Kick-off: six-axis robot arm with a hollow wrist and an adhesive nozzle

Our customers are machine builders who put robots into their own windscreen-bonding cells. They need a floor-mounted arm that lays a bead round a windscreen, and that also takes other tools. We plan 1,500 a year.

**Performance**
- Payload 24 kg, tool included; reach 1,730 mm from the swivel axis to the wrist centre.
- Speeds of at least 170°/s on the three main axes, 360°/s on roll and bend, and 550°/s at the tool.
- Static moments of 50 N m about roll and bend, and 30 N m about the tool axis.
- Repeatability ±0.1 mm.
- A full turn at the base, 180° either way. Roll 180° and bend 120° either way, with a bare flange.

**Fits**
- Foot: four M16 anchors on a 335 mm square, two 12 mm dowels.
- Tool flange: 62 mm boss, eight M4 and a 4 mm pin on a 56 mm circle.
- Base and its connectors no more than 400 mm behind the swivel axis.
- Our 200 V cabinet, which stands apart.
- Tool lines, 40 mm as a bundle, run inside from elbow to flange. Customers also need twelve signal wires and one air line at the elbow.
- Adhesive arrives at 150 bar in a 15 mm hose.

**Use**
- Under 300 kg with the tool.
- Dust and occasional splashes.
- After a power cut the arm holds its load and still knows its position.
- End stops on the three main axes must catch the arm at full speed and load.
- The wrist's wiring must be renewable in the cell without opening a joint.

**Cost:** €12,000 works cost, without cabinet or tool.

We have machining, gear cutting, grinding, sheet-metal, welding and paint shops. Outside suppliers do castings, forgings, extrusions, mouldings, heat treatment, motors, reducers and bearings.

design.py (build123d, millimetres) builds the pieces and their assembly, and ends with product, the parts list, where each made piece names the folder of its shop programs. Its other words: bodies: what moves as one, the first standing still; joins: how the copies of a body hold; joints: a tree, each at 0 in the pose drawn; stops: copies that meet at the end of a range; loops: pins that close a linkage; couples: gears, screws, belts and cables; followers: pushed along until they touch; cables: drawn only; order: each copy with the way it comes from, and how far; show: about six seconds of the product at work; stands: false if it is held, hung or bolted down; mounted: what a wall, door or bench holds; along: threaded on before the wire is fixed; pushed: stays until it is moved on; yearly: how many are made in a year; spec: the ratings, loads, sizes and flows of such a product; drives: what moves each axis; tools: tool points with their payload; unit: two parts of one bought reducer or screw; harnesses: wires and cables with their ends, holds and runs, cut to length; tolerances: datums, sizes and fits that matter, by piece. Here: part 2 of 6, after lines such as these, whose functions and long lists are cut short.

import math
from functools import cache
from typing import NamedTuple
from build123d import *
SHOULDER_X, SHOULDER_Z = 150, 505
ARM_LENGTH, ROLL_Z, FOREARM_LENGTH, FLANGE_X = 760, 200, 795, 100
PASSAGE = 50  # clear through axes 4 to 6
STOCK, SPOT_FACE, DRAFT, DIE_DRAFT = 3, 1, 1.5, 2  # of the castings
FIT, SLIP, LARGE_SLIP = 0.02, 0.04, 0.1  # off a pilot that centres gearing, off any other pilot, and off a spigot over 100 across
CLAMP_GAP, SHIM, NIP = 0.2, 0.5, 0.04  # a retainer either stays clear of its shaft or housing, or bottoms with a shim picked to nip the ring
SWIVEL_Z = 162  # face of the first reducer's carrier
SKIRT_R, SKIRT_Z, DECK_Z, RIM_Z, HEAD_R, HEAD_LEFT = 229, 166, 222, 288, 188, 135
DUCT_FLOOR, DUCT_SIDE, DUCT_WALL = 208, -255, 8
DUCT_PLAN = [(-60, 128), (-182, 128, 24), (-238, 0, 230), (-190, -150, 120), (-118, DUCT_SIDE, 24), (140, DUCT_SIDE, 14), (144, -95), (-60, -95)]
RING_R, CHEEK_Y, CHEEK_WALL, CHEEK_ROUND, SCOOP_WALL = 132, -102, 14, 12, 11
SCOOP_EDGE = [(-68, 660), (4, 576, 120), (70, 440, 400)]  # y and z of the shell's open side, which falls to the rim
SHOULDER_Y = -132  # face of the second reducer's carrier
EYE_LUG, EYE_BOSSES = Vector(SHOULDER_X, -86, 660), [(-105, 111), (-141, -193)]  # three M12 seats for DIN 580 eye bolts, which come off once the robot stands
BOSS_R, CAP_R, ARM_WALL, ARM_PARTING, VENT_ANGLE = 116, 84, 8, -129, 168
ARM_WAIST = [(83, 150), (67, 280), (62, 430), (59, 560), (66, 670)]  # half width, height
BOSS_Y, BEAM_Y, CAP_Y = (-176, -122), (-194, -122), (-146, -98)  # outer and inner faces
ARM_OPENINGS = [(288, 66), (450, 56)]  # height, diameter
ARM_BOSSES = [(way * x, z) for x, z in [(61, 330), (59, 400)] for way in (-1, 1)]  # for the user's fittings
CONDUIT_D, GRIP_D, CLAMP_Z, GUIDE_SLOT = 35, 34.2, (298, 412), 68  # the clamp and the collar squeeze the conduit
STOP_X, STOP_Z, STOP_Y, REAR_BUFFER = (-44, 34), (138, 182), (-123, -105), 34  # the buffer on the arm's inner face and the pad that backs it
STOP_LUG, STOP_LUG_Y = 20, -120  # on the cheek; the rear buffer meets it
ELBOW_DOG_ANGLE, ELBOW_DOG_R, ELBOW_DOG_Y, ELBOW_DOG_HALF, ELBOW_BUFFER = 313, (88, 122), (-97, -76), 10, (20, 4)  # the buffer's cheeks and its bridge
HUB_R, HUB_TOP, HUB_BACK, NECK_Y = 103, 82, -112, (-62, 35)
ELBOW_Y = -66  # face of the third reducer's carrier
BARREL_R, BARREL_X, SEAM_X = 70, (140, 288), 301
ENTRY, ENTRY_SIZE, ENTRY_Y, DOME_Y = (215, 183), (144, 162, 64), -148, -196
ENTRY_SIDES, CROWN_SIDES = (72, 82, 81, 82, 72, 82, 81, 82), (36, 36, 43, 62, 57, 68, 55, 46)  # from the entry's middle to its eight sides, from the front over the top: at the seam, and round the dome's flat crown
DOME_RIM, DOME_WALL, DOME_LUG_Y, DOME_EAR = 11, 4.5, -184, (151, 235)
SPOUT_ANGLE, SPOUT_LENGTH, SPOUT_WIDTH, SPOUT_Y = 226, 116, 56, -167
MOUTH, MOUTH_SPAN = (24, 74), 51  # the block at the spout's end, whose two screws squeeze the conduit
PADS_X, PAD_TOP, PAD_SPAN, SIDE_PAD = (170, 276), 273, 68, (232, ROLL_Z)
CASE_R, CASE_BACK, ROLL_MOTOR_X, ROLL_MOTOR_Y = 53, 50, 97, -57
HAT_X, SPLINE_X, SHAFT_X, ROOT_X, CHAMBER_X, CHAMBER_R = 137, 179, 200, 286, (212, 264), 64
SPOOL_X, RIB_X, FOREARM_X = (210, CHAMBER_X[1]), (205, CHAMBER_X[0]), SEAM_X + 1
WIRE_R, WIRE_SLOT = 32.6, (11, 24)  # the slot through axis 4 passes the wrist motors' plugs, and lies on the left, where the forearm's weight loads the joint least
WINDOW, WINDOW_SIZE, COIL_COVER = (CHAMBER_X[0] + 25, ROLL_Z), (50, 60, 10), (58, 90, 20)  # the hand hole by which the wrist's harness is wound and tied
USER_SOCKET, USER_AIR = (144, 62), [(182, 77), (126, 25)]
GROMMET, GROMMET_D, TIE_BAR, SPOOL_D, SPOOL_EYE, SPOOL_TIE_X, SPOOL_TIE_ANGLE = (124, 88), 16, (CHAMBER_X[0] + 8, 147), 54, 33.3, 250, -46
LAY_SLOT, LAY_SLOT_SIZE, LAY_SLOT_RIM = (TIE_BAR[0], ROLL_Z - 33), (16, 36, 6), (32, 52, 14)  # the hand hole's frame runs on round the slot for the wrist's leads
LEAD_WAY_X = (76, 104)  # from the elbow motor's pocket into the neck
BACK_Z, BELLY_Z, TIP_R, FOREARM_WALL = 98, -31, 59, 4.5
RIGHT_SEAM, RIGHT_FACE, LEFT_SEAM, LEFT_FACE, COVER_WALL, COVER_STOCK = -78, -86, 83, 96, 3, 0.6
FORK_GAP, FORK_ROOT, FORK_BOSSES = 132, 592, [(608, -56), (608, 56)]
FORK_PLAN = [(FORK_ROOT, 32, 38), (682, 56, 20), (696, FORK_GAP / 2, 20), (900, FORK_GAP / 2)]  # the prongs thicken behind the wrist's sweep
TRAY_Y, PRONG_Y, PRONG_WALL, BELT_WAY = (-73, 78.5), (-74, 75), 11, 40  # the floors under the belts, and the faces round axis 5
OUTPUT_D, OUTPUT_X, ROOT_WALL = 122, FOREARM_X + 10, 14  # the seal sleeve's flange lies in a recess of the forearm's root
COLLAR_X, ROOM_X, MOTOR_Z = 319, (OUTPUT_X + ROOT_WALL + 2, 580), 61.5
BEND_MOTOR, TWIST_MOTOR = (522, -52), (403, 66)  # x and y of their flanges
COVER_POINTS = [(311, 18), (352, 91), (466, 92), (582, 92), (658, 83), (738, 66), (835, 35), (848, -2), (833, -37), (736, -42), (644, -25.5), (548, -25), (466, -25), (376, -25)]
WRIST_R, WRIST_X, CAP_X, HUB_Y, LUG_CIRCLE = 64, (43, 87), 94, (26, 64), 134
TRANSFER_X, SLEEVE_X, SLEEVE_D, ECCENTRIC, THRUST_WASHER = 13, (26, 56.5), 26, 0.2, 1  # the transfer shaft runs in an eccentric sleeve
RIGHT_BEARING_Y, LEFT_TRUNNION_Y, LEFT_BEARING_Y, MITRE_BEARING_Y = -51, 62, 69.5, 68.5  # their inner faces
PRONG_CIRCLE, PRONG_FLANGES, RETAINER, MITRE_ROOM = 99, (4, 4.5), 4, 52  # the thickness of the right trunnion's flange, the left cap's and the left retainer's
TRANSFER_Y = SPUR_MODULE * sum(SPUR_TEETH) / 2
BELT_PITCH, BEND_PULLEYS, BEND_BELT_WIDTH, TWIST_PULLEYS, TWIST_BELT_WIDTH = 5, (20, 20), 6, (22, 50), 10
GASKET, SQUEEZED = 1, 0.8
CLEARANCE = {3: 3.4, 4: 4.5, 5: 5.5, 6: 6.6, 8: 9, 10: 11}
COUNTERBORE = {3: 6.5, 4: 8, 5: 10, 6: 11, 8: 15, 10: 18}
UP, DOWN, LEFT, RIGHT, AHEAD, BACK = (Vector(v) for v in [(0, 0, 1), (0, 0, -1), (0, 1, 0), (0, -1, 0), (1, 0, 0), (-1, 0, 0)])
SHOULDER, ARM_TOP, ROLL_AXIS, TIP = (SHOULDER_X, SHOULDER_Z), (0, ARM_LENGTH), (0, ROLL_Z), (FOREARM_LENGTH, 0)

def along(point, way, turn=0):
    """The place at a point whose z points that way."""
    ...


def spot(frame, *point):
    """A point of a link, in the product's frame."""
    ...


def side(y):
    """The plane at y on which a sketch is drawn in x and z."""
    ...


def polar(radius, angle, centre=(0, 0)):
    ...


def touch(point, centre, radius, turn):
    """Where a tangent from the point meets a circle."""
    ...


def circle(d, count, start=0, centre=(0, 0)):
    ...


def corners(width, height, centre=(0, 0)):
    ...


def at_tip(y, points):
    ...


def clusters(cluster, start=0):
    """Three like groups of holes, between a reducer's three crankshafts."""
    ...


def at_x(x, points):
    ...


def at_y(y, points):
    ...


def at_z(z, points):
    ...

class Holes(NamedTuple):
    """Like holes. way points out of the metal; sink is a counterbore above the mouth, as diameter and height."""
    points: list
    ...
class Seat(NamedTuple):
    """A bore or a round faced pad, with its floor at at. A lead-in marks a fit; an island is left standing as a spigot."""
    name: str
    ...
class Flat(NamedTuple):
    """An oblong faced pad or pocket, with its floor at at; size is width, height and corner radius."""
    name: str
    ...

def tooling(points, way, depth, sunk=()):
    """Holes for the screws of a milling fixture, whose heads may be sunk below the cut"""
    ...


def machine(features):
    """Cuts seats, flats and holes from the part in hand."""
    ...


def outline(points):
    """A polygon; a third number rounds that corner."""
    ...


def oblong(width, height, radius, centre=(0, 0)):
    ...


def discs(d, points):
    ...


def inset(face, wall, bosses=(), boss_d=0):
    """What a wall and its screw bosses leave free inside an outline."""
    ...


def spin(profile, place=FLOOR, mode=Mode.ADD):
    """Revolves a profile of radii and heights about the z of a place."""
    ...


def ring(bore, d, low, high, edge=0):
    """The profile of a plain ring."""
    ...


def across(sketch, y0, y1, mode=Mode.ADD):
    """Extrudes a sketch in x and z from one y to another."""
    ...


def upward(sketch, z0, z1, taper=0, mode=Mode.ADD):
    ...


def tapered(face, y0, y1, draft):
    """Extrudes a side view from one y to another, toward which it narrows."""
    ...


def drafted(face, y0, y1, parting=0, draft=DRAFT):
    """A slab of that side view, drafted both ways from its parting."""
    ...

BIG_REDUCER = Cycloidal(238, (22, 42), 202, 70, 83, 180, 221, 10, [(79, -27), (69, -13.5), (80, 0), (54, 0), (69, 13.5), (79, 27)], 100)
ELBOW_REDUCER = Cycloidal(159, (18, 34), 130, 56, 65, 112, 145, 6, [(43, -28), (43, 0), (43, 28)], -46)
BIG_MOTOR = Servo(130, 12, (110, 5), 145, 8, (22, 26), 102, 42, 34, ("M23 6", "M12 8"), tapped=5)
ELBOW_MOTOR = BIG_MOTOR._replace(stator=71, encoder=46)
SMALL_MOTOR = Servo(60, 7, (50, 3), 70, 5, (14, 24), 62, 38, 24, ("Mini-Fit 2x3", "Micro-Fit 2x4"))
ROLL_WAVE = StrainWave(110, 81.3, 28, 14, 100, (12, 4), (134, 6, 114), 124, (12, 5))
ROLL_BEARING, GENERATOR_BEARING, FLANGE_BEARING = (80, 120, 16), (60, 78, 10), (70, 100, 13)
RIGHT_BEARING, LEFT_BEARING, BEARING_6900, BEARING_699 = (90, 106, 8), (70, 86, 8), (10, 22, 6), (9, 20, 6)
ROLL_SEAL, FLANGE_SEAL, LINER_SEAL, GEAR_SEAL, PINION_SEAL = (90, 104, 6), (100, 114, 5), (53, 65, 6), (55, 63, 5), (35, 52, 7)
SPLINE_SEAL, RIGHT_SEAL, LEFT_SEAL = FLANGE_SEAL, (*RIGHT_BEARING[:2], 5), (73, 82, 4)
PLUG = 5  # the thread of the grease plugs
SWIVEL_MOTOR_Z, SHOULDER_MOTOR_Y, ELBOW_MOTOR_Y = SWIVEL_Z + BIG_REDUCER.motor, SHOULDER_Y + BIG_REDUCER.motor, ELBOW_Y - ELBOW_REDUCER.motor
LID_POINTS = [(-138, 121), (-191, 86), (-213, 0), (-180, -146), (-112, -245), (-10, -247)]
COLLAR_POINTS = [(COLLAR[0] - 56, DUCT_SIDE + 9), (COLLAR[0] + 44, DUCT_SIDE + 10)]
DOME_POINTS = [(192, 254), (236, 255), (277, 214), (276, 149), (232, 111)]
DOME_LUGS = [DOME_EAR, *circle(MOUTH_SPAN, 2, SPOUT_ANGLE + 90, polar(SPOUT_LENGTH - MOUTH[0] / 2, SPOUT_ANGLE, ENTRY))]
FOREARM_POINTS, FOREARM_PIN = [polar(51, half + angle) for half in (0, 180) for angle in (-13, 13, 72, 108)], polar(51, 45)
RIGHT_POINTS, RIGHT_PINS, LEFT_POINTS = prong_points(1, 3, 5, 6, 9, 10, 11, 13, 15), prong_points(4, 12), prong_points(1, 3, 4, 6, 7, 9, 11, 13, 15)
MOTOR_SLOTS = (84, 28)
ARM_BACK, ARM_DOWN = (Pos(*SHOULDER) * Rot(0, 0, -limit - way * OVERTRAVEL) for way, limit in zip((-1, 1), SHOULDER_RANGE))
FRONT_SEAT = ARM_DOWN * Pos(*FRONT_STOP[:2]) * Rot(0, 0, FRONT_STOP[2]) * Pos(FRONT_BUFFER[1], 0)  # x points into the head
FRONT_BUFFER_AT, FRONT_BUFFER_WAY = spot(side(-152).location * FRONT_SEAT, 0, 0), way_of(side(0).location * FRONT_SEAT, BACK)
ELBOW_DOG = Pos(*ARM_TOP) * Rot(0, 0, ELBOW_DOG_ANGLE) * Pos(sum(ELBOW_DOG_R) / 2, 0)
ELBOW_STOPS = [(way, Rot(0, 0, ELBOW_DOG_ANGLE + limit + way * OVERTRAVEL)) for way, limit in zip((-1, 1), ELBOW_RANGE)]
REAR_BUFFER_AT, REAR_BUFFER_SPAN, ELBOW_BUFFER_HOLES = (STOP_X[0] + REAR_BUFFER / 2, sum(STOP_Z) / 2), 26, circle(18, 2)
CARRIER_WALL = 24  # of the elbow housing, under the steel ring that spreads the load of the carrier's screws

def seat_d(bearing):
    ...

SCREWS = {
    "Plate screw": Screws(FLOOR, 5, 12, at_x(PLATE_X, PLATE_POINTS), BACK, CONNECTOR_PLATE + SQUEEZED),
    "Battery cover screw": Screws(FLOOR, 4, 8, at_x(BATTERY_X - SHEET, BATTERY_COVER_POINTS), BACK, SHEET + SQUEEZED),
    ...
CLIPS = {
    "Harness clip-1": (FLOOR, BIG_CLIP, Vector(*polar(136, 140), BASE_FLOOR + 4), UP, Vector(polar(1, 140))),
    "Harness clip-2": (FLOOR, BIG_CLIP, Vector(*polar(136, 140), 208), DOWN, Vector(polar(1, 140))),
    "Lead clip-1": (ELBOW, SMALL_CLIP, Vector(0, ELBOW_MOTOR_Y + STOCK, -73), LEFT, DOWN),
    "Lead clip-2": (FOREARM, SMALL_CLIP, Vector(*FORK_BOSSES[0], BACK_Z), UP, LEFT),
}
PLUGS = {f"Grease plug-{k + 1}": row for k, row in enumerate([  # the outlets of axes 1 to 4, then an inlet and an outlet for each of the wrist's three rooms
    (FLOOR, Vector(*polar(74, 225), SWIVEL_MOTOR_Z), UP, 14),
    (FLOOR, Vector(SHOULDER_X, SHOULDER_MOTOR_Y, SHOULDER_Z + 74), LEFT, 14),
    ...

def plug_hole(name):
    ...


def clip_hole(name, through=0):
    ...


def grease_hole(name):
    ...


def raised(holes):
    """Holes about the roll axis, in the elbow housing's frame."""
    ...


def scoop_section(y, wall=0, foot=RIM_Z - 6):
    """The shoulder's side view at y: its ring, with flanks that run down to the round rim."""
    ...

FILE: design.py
@cache
def head_skin():
    with BuildPart() as scoop:
        loft([scoop_section(y) for y in (CHEEK_Y, -56, -10, 36, 82, 128)])
        fillet(scoop.faces().sort_by(Axis.Y)[0].edges().sort_by(Axis.X)[-1], CHEEK_ROUND)
        extrude(Plane.YZ * outline([*SCOOP_EDGE, (HEAD_LEFT - 6, RIM_Z - 3), (HEAD_LEFT + 20, RIM_Z - 3), (HEAD_LEFT + 20, 660)]), 400, both=True, mode=Mode.SUBTRACT)
        loft([scoop_section(y, SCOOP_WALL, RIM_Z - 12) for y in (CHEEK_Y + CHEEK_WALL, -44, 0, 44, 88, 132)], mode=Mode.SUBTRACT)
        across(outline(corners(200, 440, (0, 480))), CHEEK_Y + CHEEK_WALL, HEAD_LEFT, Mode.SUBTRACT)  # open to the rear
        spin([(0, -108), (126, -108), (128, CHEEK_Y + 4), (128, -62), (88, -40), (84, SHOULDER_MOTOR_Y + STOCK), (0, SHOULDER_MOTOR_Y + STOCK)], along((SHOULDER_X, 0, SHOULDER_Z), LEFT))
        across(oblong(60, 44, 5, (SHOULDER_X, SHOULDER_Z + RING_R + 4)), CHEEK_Y + 2, -72)  # lug for the zero mark and a lifting eye
        across(ARM_BACK * oblong(STOP_LUG, STOP_Z[1] - STOP_Z[0] - 10, 5, (STOP_X[0] - STOP_LUG / 2, sum(STOP_Z) / 2)), STOP_LUG_Y, CHEEK_Y + 1)  # stop lug
        extrude(side(CHEEK_Y + 1) * oblong(62, 17, 8, (-20, 326)), 3, taper=15)  # label pad
        for x in (92, 132):  # ribs
            extrude(Plane.YZ.offset(x) * outline([(CHEEK_Y + 4, RIM_Z + 2), (-78, RIM_Z + 2), (-54, 400), (-54, 430), (CHEEK_Y + 4, 430)]), 5, both=True)
    with BuildPart() as skin:
        spin([(0, DECK_Z - 5), (HEAD_R + 1, DECK_Z - 5), (HEAD_R, RIM_Z, 3), (0, RIM_Z)])
        upward(outline(corners(400, 100, (0, HEAD_LEFT + 50))), DECK_Z - 5, RIM_Z, mode=Mode.SUBTRACT)
        spin([(0, SKIRT_Z), (SKIRT_R, SKIRT_Z), (SKIRT_R, SKIRT_Z + 16, 3), (HEAD_R + 7, SKIRT_Z + 20, 3), (HEAD_R + 4, DECK_Z - 1, 2), (120, DECK_Z + 2), (0, DECK_Z + 2)])
        upward(oblong(34, 34, 5, (215, 0)), SKIRT_Z - 16, SKIRT_Z + 19)  # lug that meets the swivel stop's dog
        upward(outline(DUCT_PLAN), DUCT_FLOOR, RIM_Z)
        extrude(Plane.YZ.offset(HEAD_R - 8) * oblong(60, 40, 12, (0, 250)), 12, taper=15)  # front pad
        extrude(side(CHEEK_Y) * FRONT_SEAT * outline([(0, 23, 3), (0, -23, 3), (6, -27), (32, 20, 3)]), CHEEK_Y - FRONT_BUFFER_AT.Y + 23)  # seat of the front buffer
        add(scoop.part)
    return skin.part


@cache
def head_rooms():
    """Under the deck, the tub with the duct, and the shoulder reducer's room"""
    spigot, carrier, pilot = BIG_REDUCER.spigot / 2 - STOCK, BIG_REDUCER.carrier / 2 - 8, BIG_MOTOR.spigot[0] / 2 - STOCK
    steps = [(spigot, 39), (spigot, 68), (carrier, 68), (carrier, 86), (pilot, 86), (pilot, 110), (0, 110)]
    with BuildPart() as under:
        spin([(0, 0), (HEAD_R - 4, 0), (HEAD_R - 5, 50, 3), (126, 50), (123, 39), *steps], Pos(0, 0, SWIVEL_Z))
        upward(discs(22, [tuple(CLIPS["Harness clip-2"][2])[:2]]), CLIPS["Harness clip-2"][2].Z, DECK_Z, mode=Mode.SUBTRACT)
        with BuildSketch(Plane.XY.offset(DUCT_FLOOR - 4)):  # the harness rises through the deck
            with BuildLine(mode=Mode.PRIVATE):
                way = CenterArc((0, 0), 155, 156, 46)
            SlotArc(way, 44)
        extrude(amount=24)
    with BuildPart() as tub:
        upward(discs(2 * HEAD_R - 22, [(0, 0)]), DECK_Z, RIM_Z - 10)
        upward(discs(2 * HEAD_R - 46, [(0, 0)]), DECK_Z, RIM_Z + 0.5)
        upward(outline(corners(400, 212, (0, 18))), DECK_Z, RIM_Z + 1, mode=Mode.INTERSECT)
        upward(inset(outline(DUCT_PLAN), DUCT_WALL, LID_POINTS + COLLAR_POINTS, 14), DECK_Z, RIM_Z + 0.5)
        upward(discs(32, EYE_BOSSES), RIM_Z - 30, RIM_Z + 1, mode=Mode.SUBTRACT)
        upward(outline(corners(244, CHEEK_WALL, (38, CHEEK_Y + CHEEK_WALL / 2))), DECK_Z, RIM_Z + 1, mode=Mode.SUBTRACT)
        spin([(0, DECK_Z), (124, DECK_Z), (122, 240), (92, 246), (84, SWIVEL_MOTOR_Z - 2), (84, SWIVEL_MOTOR_Z + STOCK), (0, SWIVEL_MOTOR_Z + STOCK)], mode=Mode.SUBTRACT)
        across(oblong(170, 40, 12, (14, 248)), DUCT_SIDE - 5, DUCT_SIDE + 20)
    with BuildPart() as shoulder:
        spin([(0, 20), (117, 20), (117, 39), *steps], along((SHOULDER_X, SHOULDER_Y, SHOULDER_Z), LEFT))
    return under.part, tub.part, shoulder.part


def big_joint_cuts(face, joint, plug):
    """The seats of a large reducer and its motor, and the grease outlet beside the motor."""
    _, outlet, way, wall = PLUGS[plug]
    return [
        Seat("reducer face", face + way * BIG_REDUCER.flange[1], -way, BIG_REDUCER.d + (2 if way == LEFT else 12), 20),
        Seat("reducer seat", face + way * (BIG_REDUCER.spigot_top + 1), -way, BIG_REDUCER.spigot, 29, lead=1),
        Seat("motor pilot", face + way * (BIG_REDUCER.motor + 4), -way, BIG_MOTOR.spigot[0], 18, lead=0.5),
        Seat("motor face, from behind", face + way * BIG_REDUCER.motor, way, 170, STOCK + 1),
        SCREWS[f"{joint} case screw"].tapped(),
        Holes([point - way * 26 for point in SCREWS[f"{joint} motor screw"].points], -way, BIG_MOTOR.screw, wall, "tap"),
        Holes([outlet - way * wall], -way, PLUG, wall, "tap"),
    ]


HEAD_CUTS = [
    *big_joint_cuts(Vector(0, 0, SWIVEL_Z), "Swivel", "Grease plug-1"),
    clip_hole("Harness clip-2", 14),
    *big_joint_cuts(Vector(SHOULDER_X, SHOULDER_Y, SHOULDER_Z), "Shoulder", "Grease plug-2"),
    Flat("gate", (2.5 - SKIRT_R, 0, SKIRT_Z + 8), BACK, (80, 20, 1), 4),  # where the runner is cut off
]
EYE_SEAT = Flat("eye seat", EYE_LUG, UP, (70, 36, 1), STOCK + 1)
DUCT_TAPS = [SCREWS["Duct plate screw"].tapped(DUCT_WALL), SCREWS["Duct lid screw"].tapped(), SCREWS["Collar screw"].tapped(), SCREWS["Front buffer screw"].tapped(),
             Holes([EYE_LUG, *at_z(RIM_Z, EYE_BOSSES)], UP, 12, 22, "tap", False),
             Holes(at_y(HEAD_LEFT, corners(92, 28, (58, 260))), LEFT, 10, 11, "tap")]  # for the shipping bracket


def make_turning_head():
    with BuildPart() as head:
        add(head_skin())
        for room in head_rooms():
            add(room, mode=Mode.SUBTRACT)
        machine([*HEAD_CUTS, EYE_SEAT, *DUCT_TAPS])
    return head.part


# ---------------------------------------------------------------- Lower arm
@cache
def arm_skin():
    sections = []
    for y in (BEAM_Y[0] - 6, ARM_PARTING, CAP_Y[1] + 6):
        lean = -abs(y - ARM_PARTING) * math.tan(math.radians(DRAFT))
        with BuildSketch(side(y)) as view:
            with BuildLine():
                flank = Spline(polar(BOSS_R + lean, 17), *[(x + lean, z) for x, z in ARM_WAIST], polar(CAP_R + lean, -13, ARM_TOP), tangents=[polar(1, 107), polar(1, 77)])
                other = Spline(polar(BOSS_R + lean, 163), *[(-x - lean, z) for x, z in ARM_WAIST], polar(CAP_R + lean, 193, ARM_TOP), tangents=[polar(1, 73), polar(1, 103)])
                ThreePointArc(flank @ 1, (0, ARM_LENGTH + CAP_R + lean), other @ 1)
                ThreePointArc(other @ 0, (0, -BOSS_R - lean), flank @ 0)
            make_face()
        sections.append(view.sketch.face())
    with BuildPart() as skin:
        loft(sections, ruled=True)
        with BuildSketch(Plane.YZ):  # the outward bow
            with BuildLine():
                Polyline((BOSS_Y[0], 75), (BOSS_Y[0], -130), (-80, -130), (-80, 860), (CAP_Y[0], 860), (CAP_Y[0], 730))
                Spline((BOSS_Y[0], 75), (BEAM_Y[0], 270), tangents=[(0, 1), (0, 1)])
                Line((BEAM_Y[0], 270), (BEAM_Y[0], 470))
                Spline((BEAM_Y[0], 470), (CAP_Y[0], 730), tangents=[(0, 1), (0, 1)])
            make_face()
        extrude(amount=BOSS_R + 10, both=True, mode=Mode.INTERSECT)
        fillet([edge for edge in skin.edges() if edge.bounding_box().max.Y < CAP_Y[0] + 1 and edge.bounding_box().size.Z > 1], 13)
        with BuildSketch(Plane.YZ):  # the inner face, which steps out to the elbow's reducer
            with BuildLine():
                Polyline((BEAM_Y[1], 570), (BEAM_Y[1], -130), (-80, -130), (-80, 860), (CAP_Y[1], 860), (CAP_Y[1], 672))
                Spline((BEAM_Y[1], 570), (CAP_Y[1], 672), tangents=[(0, 1), (0, 1)])
            make_face()
        extrude(amount=BOSS_R + 10, both=True, mode=Mode.SUBTRACT)
        fillet([edge for edge in skin.edges() if edge.bounding_box().min.Y > BEAM_Y[1] - 1 and edge.bounding_box().size.Z > 1], 4)
        pad = STOP_X[0] + REAR_BUFFER - STOCK, STOP_X[1]
        extrude(-(side(ARM_PARTING) * oblong(pad[1] - pad[0], 52, 4, (sum(pad) / 2, sum(STOP_Z) / 2))), STOP_Y[1] - 1 - ARM_PARTING, taper=DRAFT)  # stop pad
        add(drafted(ELBOW_DOG * oblong(ELBOW_DOG_R[1] - ELBOW_DOG_R[0] + 2, 2 * (ELBOW_DOG_HALF + STOCK), 3), CAP_Y[0] + 8, ELBOW_DOG_Y[1] + STOCK, ARM_PARTING))  # the elbow's dog
        add(drafted(Rot(0, 0, -12) * oblong(20, 34, 6, (BOSS_R - 8, 0)), BOSS_Y[0] + 4, BOSS_Y[1] - 5, ARM_PARTING))  # datum pad
        for point in ARM_BOSSES:
            add(drafted(discs(18, [point]).face(), BEAM_Y[1] - 22, BEAM_Y[1] + 1, ARM_PARTING))
        for angle, width in [(80, 16), (VENT_ANGLE, 12)]:  # zero mark and vent lugs
            add(drafted(Pos(ARM_TOP) * Rot(0, 0, angle) * oblong(16, width, 3, (CAP_R - 1, 0)), CAP_Y[0] + 10, CAP_Y[1] - 8, ARM_PARTING))
    return skin.part


@cache
def arm_room():
    """The hollow of the beam with its four core windows."""
    rows = [(112, 82, -170, -136), (200, 66, -181, -136), (290, 57, -186, -130), (380, 54, -186, -130), (470, 51, -186, -130), (560, 50, -172, -130), (620, 52, -156, -120), (672, 56, -144, -108)]
    with BuildPart() as room:
        loft([Plane.XY.offset(z) * oblong(2 * half, y1 - y0, 10, (0, (y0 + y1) / 2)) for z, half, y0, y1 in rows])
        for z, d in ARM_OPENINGS:
            spin([(0, -140), (d / 2 - 0.5, -140), (d / 2 + 0.5, -100), (0, -100)], along((0, 0, z), LEFT))
        across(outline([(-42, 136, 8), (50, 136, 8), (36, 196, 14), (-30, 196, 14)]), BEAM_Y[0] - 10, -160)
        across(oblong(78, 50, 24, (4, 652)), BEAM_Y[0] + 10, -135)
    return room.part


ARM_CUTS = [
    Seat("carrier seat", (0, SHOULDER_Y, 0), LEFT, BIG_REDUCER.carrier, 4, lead=1),
    Seat("room for the reducer's case", (0, SHOULDER_Y + 4, 0), LEFT, BIG_REDUCER.spigot + 6, 8),
    Seat("reducer face", (0, ELBOW_Y - ELBOW_REDUCER.flange[1], ARM_LENGTH), LEFT, ELBOW_REDUCER.d + 11, 4),
    Seat("reducer seat", (0, ELBOW_Y - ELBOW_REDUCER.spigot_top - 1, ARM_LENGTH), LEFT, ELBOW_REDUCER.spigot, 23, lead=1),
    Seat("gear room", (0, ELBOW_Y - ELBOW_REDUCER.length - 4, ARM_LENGTH), LEFT, ELBOW_REDUCER.carrier - 8, 12),
    SCREWS["Elbow case screw"].tapped(),
    Flat("buffer's seat", (REAR_BUFFER_AT[0] - 2, STOP_Y[0], REAR_BUFFER_AT[1]), LEFT, (REAR_BUFFER + 4, 68, 7), 20),
    SCREWS["Rear buffer screw"].tapped(14),
    Flat("dog's top", at_y(ELBOW_DOG_Y[1], [tuple(ELBOW_DOG.position)[:2]])[0], LEFT, (42, 34, 6), STOCK + 1, -ELBOW_DOG_ANGLE),
    *[Flat("dog's flank", at_y(ELBOW_DOG_Y[0], [tuple(spot(ELBOW_DOG, 0, way * (ELBOW_DOG_HALF + 8)))[:2]])[0], LEFT, (52, 16, 7), 25, -ELBOW_DOG_ANGLE) for way in (-1, 1)],
    SCREWS["Elbow buffer screw"].tapped(),
    Holes(at_y(BEAM_Y[1], [(-26, 376), (26, 376)]), LEFT, 8, ARM_WALL, "tap"),  # for the user's fittings
    Holes(at_y(BEAM_Y[1] + 1, ARM_BOSSES), LEFT, 6, 12, "tap", False),
    SCREWS["Shoulder carrier screw"].clear(SPOT_FACE + 1)._replace(depth=0),
    SCREWS["Clamp screw"].tapped(ARM_WALL),
    *grease_hole("Grease nipple-1"),
    *grease_hole("Grease nipple-2"),
    Flat("gate", (0, ARM_PARTING - 17, 1.5 - BOSS_R), DOWN, (60, 50, 1), 3),  # where the runner is cut off
]
FIXTURE_POINTS = at_y(STOP_Y[1] - 1, circle(28, 2, 90, (20, 160))) + at_y(CAP_Y[1], circle(40, 2, 0, (4, 652)))  # they hold the arm while it is milled, and are then tapped and plugged
FIXTURE_PLUG, ARM_TOOLING = 8, tooling(FIXTURE_POINTS, LEFT, 42)
ARM_HOLES = [*plug_hole("Grease plug-3"), SCREWS["Shoulder carrier screw"].clear(), Holes(FIXTURE_POINTS, LEFT, FIXTURE_PLUG, 16, "tap")]


def make_lower_arm():
    with BuildPart() as arm:
        add(arm_skin())
        add(arm_room(), mode=Mode.SUBTRACT)
        machine(ARM_CUTS + ARM_TOOLING)
        machine(ARM_HOLES)
    return arm.part


# ---------------------------------------------------------------- Elbow housing, dome and gear case
SPOUT = Pos(*ENTRY) * Rot(0, 0, SPOUT_ANGLE)  # in the side view, x along the spout


def spout_view(width, start, end, radius=5):
    return SPOUT * oblong(end - start, width, radius, ((start + end) / 2, 0))


def octagon(sides, radius, less=0):
    """Eight sides about the cable entry's middle, each so much nearer than its distance."""
    return outline([(*polar(math.sqrt(2) * (after - less) - (reach - less), 45 * k + 90, polar(reach - less, 45 * k, ENTRY)), radius)
                    for k, (reach, after) in enumerate(zip(sides, sides[1:] + sides[:1]))])


def lug_views():
    """The spout's mouth, and the ear at the entry's upper rear corner."""
    return spout_view(MOUTH[1], SPOUT_LENGTH - MOUTH[0], SPOUT_LENGTH), Pos(DOME_EAR) * outline([(-10, 11, 6), (-10, -20, 4), (18, -20, 4), (18, 11, 4)])


def neck_view():
    return spout_view(SPOUT_WIDTH, 30, SPOUT_LENGTH - 6, 3)


def entry_view():
    """The seam of the cable entry, with its spout and lugs."""
    with BuildSketch() as view:
        add([octagon(ENTRY_SIDES, 14), neck_view(), *lug_views()])
    return view.face()


@cache
def elbow_skin():
    rounds = [((284, 120), 20), ((284, 186), 14), ((152, 186), 14), ((146, 128), 12), ((72, HUB_TOP), 60)]
    with BuildSketch() as view:
        with BuildLine():
            hub = ThreePointArc((-math.sqrt(HUB_R ** 2 - HUB_TOP ** 2), HUB_TOP), (-HUB_R, 0), polar(HUB_R, -48))
            Polyline(hub @ 1, *[point for point, _ in rounds], hub @ 0)
        make_face()
        for point, radius in [*rounds, (hub @ 0, 40)]:
            fillet(view.vertices().sort_by_distance(point)[0], radius)
    with BuildPart() as pad:
        add(drafted(oblong(24, 44, 1, (0, PAD_TOP + STOCK - 22)), -PAD_SPAN / 2 - 13, PAD_SPAN / 2 + 13))
        upward(oblong(25, PAD_SPAN + 24, 12), ROLL_Z, PAD_TOP + 10, mode=Mode.INTERSECT)
    with BuildPart() as skin:
        add(drafted(view.face(), *NECK_Y))
        fillet(skin.edges().group_by(Axis.Y)[0] + skin.edges().group_by(Axis.Y)[-1], 8)
        axis = along((0, 0, ROLL_Z), AHEAD)
        spin([(0, BARREL_X[0] - 5), (BARREL_R, BARREL_X[0] - 2), (BARREL_R, BARREL_X[1] + 2), (0, BARREL_X[1] + 5)], axis)
        loft([side(y) * octagon([reach + more for reach, more in zip(ENTRY_SIDES, (0, upper, lower, upper, 0, lower, lower, lower))], radius)
              for y, upper, lower, radius in [(-4, 22, 5, 14), (-70, 9, 3, 24), (ENTRY_Y - STOCK, 0, 0, 14)]])  # the cable entry flows out of the barrel
        across(outline([(HUB_BACK, HUB_TOP - 2, 4), (-98, 0), (-40, 0), (-40, HUB_TOP - 2)]), NECK_Y[0] + 1, NECK_Y[0] + 24)  # equipment lug
        across(neck_view(), ENTRY_Y - STOCK, NECK_Y[0] + 12)
        for lug, foot in zip(lug_views(), (ENTRY_Y + 20, -40)):
            across(lug, ENTRY_Y - STOCK, foot)
        spin([(0, 55), (64, 55), (62, -ELBOW_Y + 7), (0, -ELBOW_Y + 7)], along((0, 0, 0), RIGHT))
        (near, far), face = ELBOW_DOG_R, ELBOW_DOG_HALF + ELBOW_BUFFER[0]
        heel = (near - 34, face + 36)
        lug = [(near - 8, face), (far, face), (far, face + 15, 4), heel]
        foot = [(near - 20, face - 8, 4), (far - 14, face - 8, 4), (far - 4, face + 4), heel, (heel[0] - 12, heel[1] - 4)]
        for way, view in ELBOW_STOPS:  # each stop lug stands on a foot, and runs back over the hub's top
            for points, y in [(lug, ELBOW_DOG_Y[0] + 3), (foot, ELBOW_Y - 3)]:
                across(view * outline([(r, way * t, *rest) for r, t, *rest in points][::way]), y, NECK_Y[0] + 32)
        extrude(side(NECK_Y[0] + 1) * oblong(38, 21, 10, (133, 40)), 3, taper=15)  # oval pad on the neck
        for x in PADS_X:  # for the user's equipment
            add(Pos(x, 0, 0) * pad.part)
        extrude(-(side(BARREL_R - 12) * oblong(22, 64, 10, SIDE_PAD)), 17, taper=3)
        extrude(-(side(BARREL_R - 4) * oblong(14, 22, 3, (BARREL_X[1] - 8, ROLL_Z))), 10, taper=3)  # pad for axis 4's zero mark
        extrude(-(side(NECK_Y[1] - 1) * inset(user_plate_view(), -1)), STOCK + 1, taper=5)
    return skin.part


def user_plate_view():
    return outline([(98, -3, 8), (144, -3, 8), (217, 71, 8), (195, 110, 8), (98, 98, 8)])


def user_openings():
    return discs(31, USER_AIR) + oblong(36, 36, 4, USER_SOCKET)


def entry_openings():
    return inset(oblong(*ENTRY_SIZE, ENTRY), 6, DOME_POINTS, 13), spout_view(SPOUT_WIDTH - 14, 40, SPOUT_LENGTH - MOUTH[0])


@cache
def elbow_rooms():
    """The roll chamber with the entry and the neck, and the motor's pocket."""
    with BuildPart() as room:
        for opening, floor in zip(entry_openings(), (-30, NECK_Y[0])):
            across(opening, ENTRY_Y - 10, floor)
        across(outline([(100, -38, 6), (262, 110, 6), (262, 150, 6), (160, 150, 6), (154, 120, 10), (100, 86, 6)]), NECK_Y[0] + 8, NECK_Y[1] - 8)
        axis = along((0, 0, ROLL_Z), AHEAD)
        spin(ring(0, 2 * BARREL_R - 1, 130, 300), axis, Mode.SUBTRACT)
        across(oblong(*COIL_COVER, WINDOW), -CHAMBER_R - STOCK, -30, Mode.SUBTRACT)  # the hand hole's frame
        across(oblong(*LAY_SLOT_RIM, LAY_SLOT), 1 - CHAMBER_R, -30, Mode.SUBTRACT)
        across(oblong(*WINDOW_SIZE, WINDOW), -90, -20)
        across(oblong(*LAY_SLOT_SIZE, LAY_SLOT), -90, -20)  # the wrist's leads are laid into this slot from the hand hole
        across(oblong(12, 8, 3, TIE_BAR), -84, -20, Mode.SUBTRACT)  # they are tied to this bar
        spin([(0, 125), (55, 125), (55, RIB_X[0]), (44, RIB_X[0], 1), (44, RIB_X[1], 1), (CHAMBER_R, CHAMBER_X[0], 2),  # the chamber's end walls keep the coiled leads off the edges of the roll shaft's flanges
              (CHAMBER_R, CHAMBER_X[1] - 1, 3), (52.5, CHAMBER_X[1] - 1, 1), (52.5, 273), (57, 273), (57, 305), (0, 305)], axis)
        across(discs(GROMMET_D, [GROMMET]), NECK_Y[0] - 10, -40)
        across(user_openings(), 0, NECK_Y[1] + 10)
        extrude(Plane.YZ.offset(LEAD_WAY_X[0]) * oblong(30, 44, 12, (8, -8)), LEAD_WAY_X[1] - LEAD_WAY_X[0])  # the elbow motor's leads pass here
    with BuildPart() as pocket:
        across(discs(186, [(0, 0)]), ELBOW_MOTOR_Y + STOCK, NECK_Y[1] + 10)
        across(outline(corners(200, 200, (0, -27))), ELBOW_MOTOR_Y, NECK_Y[1] + 10, Mode.INTERSECT)
        across(discs(40, [(0, 0)]), ELBOW_Y - 12, 0)
    return room.part, pocket.part


ELBOW_CUTS = [
    Seat("hub", (0, ELBOW_Y - 4, 0), RIGHT, 132, STOCK + 1),
    Seat("carrier seat", (0, ELBOW_Y, 0), RIGHT, ELBOW_REDUCER.carrier, 4, lead=1),
    Flat("dome face", (200, ENTRY_Y, 176), RIGHT, (200, 210, 10), STOCK + 1),
    SCREWS["Dome screw"].tapped(),
    SCREWS["Dome lug screw"].tapped(),
    Flat("coil cover's face", at_y(-CHAMBER_R, [WINDOW])[0], RIGHT, (COIL_COVER[0] + 3, COIL_COVER[1] + 3, COIL_COVER[2] + 1.5), BARREL_R - CHAMBER_R),
    Flat("motor face", (0, ELBOW_MOTOR_Y, 0), LEFT, (134, 134, 16), STOCK + 1),
    Seat("motor pilot", (0, ELBOW_MOTOR_Y - 6, 0), LEFT, ELBOW_MOTOR.spigot[0], 6, lead=0.5),
    Seat("seal seat", (0, ELBOW_MOTOR_Y - 20, 0), LEFT, PINION_SEAL[1], 14, lead=1),
    Flat("user plate face", (156, NECK_Y[1], 53), LEFT, (124, 120, 10), STOCK + 1),
    Seat("carrier ring's seat", (0, ELBOW_Y + CARRIER_WALL, 0), LEFT, ELBOW_MOTOR.spigot[0] - 1, 16, island=66),
    SCREWS["Elbow motor screw"].tapped(),
    SCREWS["User plate screw"].tapped(8),
    clip_hole("Lead clip-1"),
    Holes(at_y(BARREL_R + 5, circle(42, 2, 90, SIDE_PAD)), LEFT, 6, 8, "tap", False),
    Seat("front face", (BARREL_X[1], 0, ROLL_Z), AHEAD, 2 * BARREL_R + 6, 6),
    Seat("bearing seat", (ROOT_X - ROLL_BEARING[2], 0, ROLL_Z), AHEAD, seat_d(ROLL_BEARING), ROLL_BEARING[2] + 2, lead=0.5),
    raised(SCREWS["Bearing ring screw"].tapped()),
    Seat("rear face", (BARREL_X[0], 0, ROLL_Z), BACK, 2 * BARREL_R + 3, 6),
    Seat("brim seat", (HAT_X + ROLL_WAVE.boss[1], 0, ROLL_Z), BACK, ROLL_WAVE.boss[0], 3, lead=0.3),  # here and in the gear case H7, held to a gauge by the cutter's offset
    Seat("gear room", (SHAFT_X - 9, 0, ROLL_Z), BACK, SPLINE_SEAL[1] + 1, SHAFT_X - 9 - HAT_X - ROLL_WAVE.boss[1]),
    Seat("spline seal's seat", (SHAFT_X - 3, 0, ROLL_Z), BACK, SPLINE_SEAL[1], 6),
    *[raised(holes) for holes in plug_hole("Grease plug-4")],
    raised(SCREWS["Gear case screw"].tapped()),
    *[Flat("pad", (x, 0, PAD_TOP), UP, (32, PAD_SPAN + 36, 10), STOCK + 1) for x in PADS_X],
    Holes(at_z(PAD_TOP, [(x, way * PAD_SPAN / 2) for x in PADS_X for way in (-1, 1)]), UP, 6, 13, "tap", False),
]
BARREL_TOOLING = tooling(at_x(RIB_X[1], circle(96.4, 6, 15, ROLL_AXIS)), AHEAD, RIB_X[1] - RIB_X[0])  # in a rib inside the closed barrel
ELBOW_HOLES = [SCREWS["Coil cover screw"].tapped(), Holes(at_y(ELBOW_Y + CARRIER_WALL, clusters(ELBOW_REDUCER.cluster)), LEFT, CLEARANCE[10], CARRIER_WALL)]
HUB_TOOLING = tooling(at_y(ELBOW_MOTOR_Y + STOCK, clusters(ELBOW_REDUCER.cluster)[1::3]), LEFT, 57, (14, 31))  # in three of the future carrier holes, under the carrier ring


def make_elbow_housing():
    with BuildPart() as housing:
        add(elbow_skin())
        for room in elbow_rooms():
            add(room, mode=Mode.SUBTRACT)
        machine(ELBOW_CUTS + ELBOW_HOLES + HUB_TOOLING[1:] + BARREL_TOOLING)
    return housing.part


DOME_PARTING, DOME_SCREWS = ENTRY_Y + 1, (SCREWS["Dome screw"], SCREWS["Dome lug screw"])

def along_spout(half, start, end, mode=Mode.ADD):
    """Extrudes a symmetric section, given as half widths and distances from the middle plane, along the spout."""
    extrude(Plane(side(0) * SPOUT * Rot(90, 90, 0)).offset(start) * symmetric(half), end - start, mode=mode)


@cache
def dome_skin():
    """Eight flat facets rise from an upright rim to the crown; the wells for the screws' heads are cored."""
    rows = [(DOME_PARTING, ENTRY_SIDES, 14, 0), (ENTRY_Y - DOME_RIM, ENTRY_SIDES, 13.5, 0.5), (DOME_Y, CROWN_SIDES, 10, 0)]
    with BuildPart() as skin:
        loft([side(y) * octagon(*row) for y, *row in rows], ruled=True)
        fillet(skin.edges().group_by(Axis.Y)[0], 3)
        along_spout([(SPOUT_WIDTH / 2, -DOME_PARTING), (SPOUT_WIDTH / 2 - 1.5, -DOME_Y - 13, 4), (15, -DOME_Y, 4)], 30, SPOUT_LENGTH - MOUTH[0] / 2)
        for view, top in zip(lug_views(), (DOME_Y, DOME_LUG_Y)):
            with BuildPart() as lug:
                tapered(view, DOME_PARTING, top, DIE_DRAFT + 1)
                fillet(lug.edges().group_by(Axis.Y)[0], 2)
        for point in [point for screws in DOME_SCREWS for point in screws.points]:
            spin([(0, 0), (COUNTERBORE[5] / 2, 0), (COUNTERBORE[5] / 2 + 1, 30), (0, 30)], along(point, RIGHT), Mode.SUBTRACT)
    return skin.part


@cache
def dome_room():
    bore = CONDUIT_D / 2
    rows = [(DOME_PARTING, ENTRY_SIDES, 9, DOME_WALL + 0.5), (ENTRY_Y - DOME_RIM + 1, ENTRY_SIDES, 8.5, DOME_WALL + 1.1), (DOME_Y + DOME_WALL, CROWN_SIDES, 8, 2.5)]
    with BuildPart() as room:
        loft([side(y) * octagon(*row) for y, *row in rows], ruled=True)
        fillet(room.edges().group_by(Axis.Y)[0], 3)
        for x, z in DOME_POINTS:  # each boss runs out into the wall
            extrude(Plane((x, ENTRY_Y + 2, z), x_dir=(x - ENTRY[0], 0, z - ENTRY[1]), z_dir=RIGHT) * oblong(28, 16, 7.9, (6, 0)), 42, taper=-DIE_DRAFT, mode=Mode.SUBTRACT)
        along_spout([(bore + 1, -DOME_PARTING), (bore - 0.4, bore - SPOUT_Y - 1.5, bore - 1)], 20, SPOUT_LENGTH + 10)
    return room.part


DOME_CUTS = [Flat("sealing face", (200, ENTRY_Y - SQUEEZED, 176), LEFT, (200, 210, 10), STOCK),
             *[Holes(at_y(ENTRY_Y - SQUEEZED, points), LEFT, CLEARANCE[screws.d], screws.grip - SQUEEZED) for points, screws in zip((DOME_POINTS, DOME_LUGS), DOME_SCREWS)]]


def make_dome():
    with BuildPart() as dome:
        add(dome_skin())
        add(dome_room(), mode=Mode.SUBTRACT)
        machine(DOME_CUTS)
    return dome.part


CASE_PARTING = BARREL_X[0] + 2


@cache
def gear_case_skin():
    with BuildPart() as skin:
        spin([(0, CASE_BACK), (CASE_R - 3, CASE_BACK, 6), (CASE_R, CASE_PARTING - 11, 3), (BARREL_R - 0.5, CASE_PARTING - 11), (BARREL_R, CASE_PARTING), (0, CASE_PARTING)], along((0, 0, 0), AHEAD))
        extrude(-(Plane.YZ.offset(CASE_PARTING - 10) * oblong(42, 70, 8, (ROLL_MOTOR_Y + 16, 0))), 70, taper=DIE_DRAFT)  # motor boss
    return skin.part


def gear_case_room():
    with BuildPart() as room:
        spin([(0, CASE_BACK), (26, CASE_BACK), (27, 62), (36, 62), (36.5, 71), (43, 71), (46, CASE_PARTING), (0, CASE_PARTING)], along((0, 0, 0), AHEAD))
    return room.part


GEAR_CASE_CUTS = [
    Seat("joint face", (BARREL_X[0] - CLAMP_GAP, 0, 0), AHEAD, 2 * BARREL_R + 4, 3),
    Seat("brim seat", (HAT_X, 0, 0), AHEAD, ROLL_WAVE.boss[0], BARREL_X[0] - CLAMP_GAP - HAT_X, lead=0.3),
    Seat("bearing seat", (CASE_BACK + 10 - SHIM, 0, 0), AHEAD, GENERATOR_BEARING[1] + FIT, 11 + SHIM, lead=0.5),
    Seat("seal seat", (CASE_BACK + 3, 0, 0), AHEAD, LINER_SEAL[1], 7 - SHIM, lead=0.5),
    Seat("passage", (CASE_BACK - 1, 0, 0), AHEAD, 56, 4),
    Holes([point + AHEAD * 5 for point in SCREWS["Gear case screw"].points], AHEAD, CLEARANCE[5], 6),
    SCREWS["Gear case screw"].clear(2)._replace(depth=0),
    Flat("motor face", (ROLL_MOTOR_X - 4, ROLL_MOTOR_Y, 0), RIGHT, (72, 84, 6), 6),
    Seat("motor pilot", (ROLL_MOTOR_X, -30, 0), RIGHT, SMALL_MOTOR.spigot[0], 27, lead=0.5),
    SCREWS["Roll motor screw"].tapped(),
    *grease_hole("Grease nipple-4"),
]


def make_gear_case():
    with BuildPart() as case:
        add(gear_case_skin())
        add(gear_case_room(), mode=Mode.SUBTRACT)
        machine(GEAR_CASE_CUTS)
    return case.part


# ---------------------------------------------------------------- Forearm and its covers
@cache
def forearm_view():
    root, back, belly = SEAM_X + 4, (618, BACK_Z), (655, BELLY_Z)

    rounds = [(belly, 300), ((root, BELLY_Z), 34), ((root, 56), 50), ((342, BACK_Z), 40), (back, 300)]
    with BuildSketch() as view:
        with BuildLine():
            tip = ThreePointArc(touch(back, TIP, TIP_R, -1), (FOREARM_LENGTH + TIP_R, 0), touch(belly, TIP, TIP_R, 1))
            Polyline(tip @ 1, *[point for point, _ in rounds], tip @ 0)
        make_face()
        for point, radius in rounds:
            fillet(view.vertices().sort_by_distance(point)[0], radius)
    return view.face()


def tray_view():
    return inset(forearm_view(), FOREARM_WALL, COVER_POINTS, 11)


def tunnel(half, start, end, mode):
    """The arch under which the tool's lines pass."""
    with BuildSketch() as arch:
        SlotCenterPoint((0, -60), (0, 0), 2 * half)
    extrude(Plane.YZ.offset(start) * arch.face(), end - start, mode=mode)


@cache
def forearm_skin():
    with BuildPart() as skin:
        add(drafted(forearm_view(), RIGHT_SEAM - STOCK, LEFT_SEAM + STOCK, draft=1))
        spin([(0, SEAM_X - 4), (BARREL_R, SEAM_X - 1), (BARREL_R, COLLAR_X, 3), (0, COLLAR_X)], along((0, 0, 0), AHEAD))
        for x, half, depth in [(COLLAR_X - 4, 66, 65), (350, 64, 53), (395, 60, 39), (450, 54, 27)]:  # the gusset under the root
            with BuildSketch(Plane.YZ.offset(x)):
                Ellipse(half, depth)
        loft()
        upward(discs(14, FORK_BOSSES), BACK_Z - 6, BACK_Z)
    return skin.part


def fork_plan():
    return outline([(x, -y, *rest) for x, y, *rest in FORK_PLAN] + FORK_PLAN[::-1])


BELT_HEADING = math.degrees(math.atan2(MOTOR_Z, BEND_MOTOR[0] - FOREARM_LENGTH))  # from axis 5 to its motor


@cache
def forearm_rooms():
    """The fork's gap with the tunnel, and the motor room with the two belt trays."""
    with BuildPart() as gap:
        extrude(fork_plan(), BACK_Z + 10, both=True)
        tunnel(PASSAGE / 2 + 0.5, ROOM_X[0], FORK_ROOT + 40, Mode.ADD)
    tray, bay = tray_view(), outline(corners(ROOM_X[1] - ROOM_X[0], 300, (sum(ROOM_X) / 2, 0)))
    with BuildPart() as room:
        across(inset(forearm_view(), PRONG_WALL + 1) & oblong(110, 300, 1, (FORK_ROOT + 55, 0)), *TRAY_Y)  # each prong's root is a channel
        extrude(inset(fork_plan(), -PRONG_WALL), BACK_Z + 10, both=True, mode=Mode.SUBTRACT)
        across(tray & bay, RIGHT_SEAM - 10, TRAY_Y[1])
        tunnel(PASSAGE / 2 + FOREARM_WALL, SEAM_X, FORK_ROOT, Mode.SUBTRACT)
        for (x, y), inward in [(BEND_MOTOR, 1), (TWIST_MOTOR, -1)]:  # posts for the motor plates
            for way in (-1, 1):
                across(outline(corners(12, 150, (x + way * MOTOR_SLOTS[0] / 2, 40))), *sorted([y - inward * 2, y + inward * 10]), Mode.SUBTRACT)
        across(Pos(TIP) * Rot(0, 0, BELT_HEADING) * oblong(210, BELT_WAY, 6, (133, 0)), RIGHT_SEAM - 10, TRAY_Y[0])  # beside its belt the right prong is solid up to the seam
        across(inset(forearm_view(), PRONG_WALL + 1) & oblong(96, 300, 1, (FORK_ROOT + 48, 0)), RIGHT_SEAM - 10, TRAY_Y[0])
        across(tray - oblong(96, 200, 1, (FOREARM_LENGTH + 30, 0)), TRAY_Y[1], LEFT_SEAM + 10)  # the left prong's tip is cast solid, and bored
    return gap.part, room.part


FOREARM_CUTS = [
    Flat("right cover face", (580, RIGHT_SEAM, 22), RIGHT, (570, 180, 10), STOCK + 1),
    Seat("right trunnion face", (FOREARM_LENGTH, PRONG_Y[0], 0), RIGHT, PRONG_CIRCLE + 0.5, 8),
    Seat("right trunnion seat", (FOREARM_LENGTH, 1 - FORK_GAP / 2, 0), RIGHT, RIGHT_BEARING[0], 1 - FORK_GAP / 2 - PRONG_Y[0], lead=0.3),
    *[Flat("motor post", (BEND_MOTOR[0] + way * MOTOR_SLOTS[0] / 2, BEND_MOTOR[1], MOTOR_Z - 6), RIGHT, (20, 56, 5), 3) for way in (-1, 1)],
    SCREWS["Right cover screw"].tapped(),
    SCREWS["Right trunnion screw"].tapped(-FORK_GAP / 2 - PRONG_Y[0])._replace(sink=(9, 5)),
    Holes(at_tip(PRONG_Y[0], RIGHT_PINS), RIGHT, 4, -FORK_GAP / 2 - PRONG_Y[0], "ream", sink=(9, 5)),
    SCREWS["Bend plate screw"].tapped(10),
    Flat("left cover face", (580, LEFT_SEAM, 22), LEFT, (570, 180, 10), STOCK + 1),
    Seat("left cap face", (FOREARM_LENGTH, PRONG_Y[1], 0), LEFT, PRONG_CIRCLE + 0.5, 12),
    Seat("left bearing seat", (FOREARM_LENGTH, LEFT_BEARING_Y, 0), LEFT, LEFT_BEARING[1] + FIT, PRONG_Y[1] - LEFT_BEARING_Y, lead=0.3),
    Seat("left seal seat", (FOREARM_LENGTH, FORK_GAP / 2 - 1, 0), LEFT, LEFT_SEAL[1], LEFT_BEARING_Y + 1 - FORK_GAP / 2, lead=0.3),
    *[Flat("motor post", (TWIST_MOTOR[0] + way * MOTOR_SLOTS[0] / 2, TWIST_MOTOR[1], MOTOR_Z - 6), LEFT, (20, 56, 5), 3) for way in (-1, 1)],
    SCREWS["Left cover screw"].tapped(),
    SCREWS["Left cap screw"].tapped(PRONG_Y[1] - FORK_GAP / 2)._replace(sink=(9, 9)),
    SCREWS["Twist plate screw"].tapped(10),
    Seat("root face", (FOREARM_X, 0, 0), BACK, 2 * BARREL_R + 2, 6),
    Seat("output flange's seat", (OUTPUT_X, 0, 0), BACK, OUTPUT_D, OUTPUT_X - FOREARM_X, lead=0.5),
    Seat("passage", (ROOM_X[0] + 1, 0, 0), BACK, PASSAGE, ROOM_X[0] + 1 - OUTPUT_X),
    Flat("lead slot", (ROOM_X[0] + 1, WIRE_R + 2.5, 0), BACK, (WIRE_SLOT[0] + 5, WIRE_SLOT[1] + 1, 5.5), ROOM_X[0] + 1 - OUTPUT_X),  # wider, so that a plug clears the tunnel
    Holes(at_x(OUTPUT_X, FOREARM_POINTS), BACK, CLEARANCE[6], ROOM_X[0] - OUTPUT_X),
    Holes(at_x(OUTPUT_X, [FOREARM_PIN]), BACK, 5, 9, "ream", False),
    # The seats of the forearm's screws are the rear walls of four pockets in the motor room, and a disc cutter's cut in the tunnel
    *[Flat("screw seats", (OUTPUT_X + ROOT_WALL + 10, way.Y * y, z), way, (20, height, 8.3), LEFT_SEAM) for way in (RIGHT, LEFT) for y, z, height in [(43, 0, 51), (9, 48.5, 29)]],
    Seat("screw seats, from behind", (OUTPUT_X + ROOT_WALL, 0, -BARREL_R - 18), AHEAD, 100, 8),
]
FOREARM_TAPS = [Holes(at_z(BACK_Z, FORK_BOSSES), UP, 5, 8, "tap", False)]  # for the clips of the tool's lines
FOREARM_TOOLING = [holes for (x, y), way in [(BEND_MOTOR, RIGHT), (TWIST_MOTOR, LEFT)] for holes in tooling(at_y(y, circle(MOTOR_SLOTS[0], 2, 0, (x, MOTOR_Z))), way, 10)]
FOREARM_TOOLING += [holes for y, way in zip(TRAY_Y, (RIGHT, LEFT)) for holes in tooling(at_y(y, [(FORK_ROOT - 6, z) for z in (35, 47, 59)]), way, 76)]


def make_forearm():
    with BuildPart() as forearm:
        add(forearm_skin())
        for room in forearm_rooms():
            add(room, mode=Mode.SUBTRACT)
        machine(FOREARM_CUTS + FOREARM_TAPS)
        for holes in FOREARM_TOOLING:
            machine([holes])
    return forearm.part


COVERS = {"Right": (RIGHT_SEAM, RIGHT_FACE, BEND_MOTOR, BEND_PULLEYS), "Left": (LEFT_SEAM, LEFT_FACE, TWIST_MOTOR, TWIST_PULLEYS)}


def cover_parting(name):
    return COVERS[name][0] + SCREWS[f"{name} cover screw"].way.Y * (SQUEEZED - COVER_STOCK)


@cache
def cover_skin(name):
    """From the parting out to the face, with a notch in the rim for each screw's head."""
    screws, parting = SCREWS[f"{name} cover screw"], cover_parting(name)
    with BuildPart() as skin:
        tapered(inset(forearm_view(), 1.2), parting, COVERS[name][1], DIE_DRAFT)
        fillet(skin.edges().group_by(Axis((0, 0, 0), screws.way))[-1], 2.5)
        for point in screws.points:
            outward = (side(point.Y) * forearm_view().outer_wire()).closest_points(point)[0] - point
            extrude(Plane(point, x_dir=outward, z_dir=screws.way) * oblong(20, 9, 4.4, (5.5, 0)), 5, taper=-2 * DIE_DRAFT, mode=Mode.SUBTRACT)
    return skin.part


@cache
def cover_room(name):
    """The hollow, with a shallow pocket over each pulley, and a cored lead for each hole."""
    (_, face, motor, pulleys), screws, parting = COVERS[name], SCREWS[f"{name} cover screw"], cover_parting(name)
    depth, grip = abs(face - parting) - COVER_WALL, abs(screws.points[0].Y - parting)
    with BuildPart() as room:
        tapered(inset(forearm_view(), FOREARM_WALL, COVER_POINTS, 14), parting, face - screws.way.Y * COVER_WALL, 2 * DIE_DRAFT)
        for centre, teeth in zip(at_y(parting, [(motor[0], MOTOR_Z), TIP]), pulleys):
            r = round(teeth * BELT_PITCH / math.pi) / 2 + 4
            spin([(0, depth), (r + 0.6, depth), (r, depth + 0.6), (0, depth + 0.6)], along(centre, screws.way))
        for point in at_y(parting, COVER_POINTS):
            spin([(0, 0), (2, 0), (2 - grip / 16, grip), (0, grip)], along(point, screws.way))
    return room.part


def cover_cuts(name):
    screws = SCREWS[f"{name} cover screw"]
    seam = COVERS[name][0] + screws.way.Y * SQUEEZED
    return [Flat("sealing face", (580, seam, 22), -screws.way, (570, 180, 10), STOCK), Holes(at_y(seam, COVER_POINTS), -screws.way, CLEARANCE[screws.d], screws.grip - SQUEEZED)]


def side_cover(name):
    with BuildPart() as cover:
        add(cover_skin(name))
        add(cover_room(name), mode=Mode.SUBTRACT)
        machine(cover_cuts(name))
    return cover.part


def make_right_cover():
    return side_cover("Right")


def make_left_cover():
    return side_cover("Left")


# ---------------------------------------------------------------- Wrist yoke
def wrist_view():
    """The wrist housing from the front: round, with four lugs."""
    with BuildSketch() as view:
        Circle(WRIST_R - 0.5)
        with PolarLocations(LUG_CIRCLE / 2, 4, 45):
            Circle(6.5)
        fillet([v for v in view.vertices() if abs(Vector(v).length - WRIST_R + 0.5) < 0.01 and abs(v.Y) > 1], 6.5)
    return view.face()


@cache
def yoke_skin():
    inner, outer = HUB_Y
    with BuildPart() as yoke:
        spin([(0, WRIST_X[0] - 1), (50, WRIST_X[0] + 0.5), (WRIST_R - 1, 54), (WRIST_R - 1, 70), (0, 70)], along((0, 0, 0), AHEAD))
        extrude(Plane.YZ.offset(68) * wrist_view(), WRIST_X[1] + 1.5 - 68)
        extrude(Plane.YZ.offset(70) * oblong(58, 2 * WRIST_R + 3, 3), WRIST_X[1] + 1.5 - 70)  # pads
        spin(ring(0, SLEEVE_D + 5.6, 40, WRIST_X[1] + 1), along((0, TRANSFER_Y, 0), AHEAD))  # boss round the transfer shaft
        for way, boss, r in [(RIGHT, 39, 57.5), (LEFT, 35, 50)]:
            spin([(0, inner - 0.7), (boss, inner + 0.3, 2), (boss + 2, 40), (r, 44, 3), (r, outer + 1.5), (0, outer + 1.5)], along((0, 0, 0), way))
            across(outline([(0, -30), (58, -24), (58, 24), (0, 30)]), *sorted([way.Y * (inner + 3), way.Y * (outer - 3)]))  # leg
    return yoke.part


@cache
def yoke_room():
    """The three cored pockets"""
    with BuildPart() as room:
        spin([(0, 40), (25.5, 40), (25.5, 56.5), (42, 56.5, 2), (42, 73.5), (47, 73.5, 2), (47, 100), (0, 100)], along((0, 0, 0), AHEAD))
        spin([(0, 36.5), (31, 36.5, 2), (31.5, 51.5), (47, 51.5, 2), (48, 80), (0, 80)], along((0, 0, 0), RIGHT))
        spin([(0, 31.5), (23, 31.5, 2), (23.5, 80), (0, 80)], along((0, 0, 0), LEFT))
    return room.part
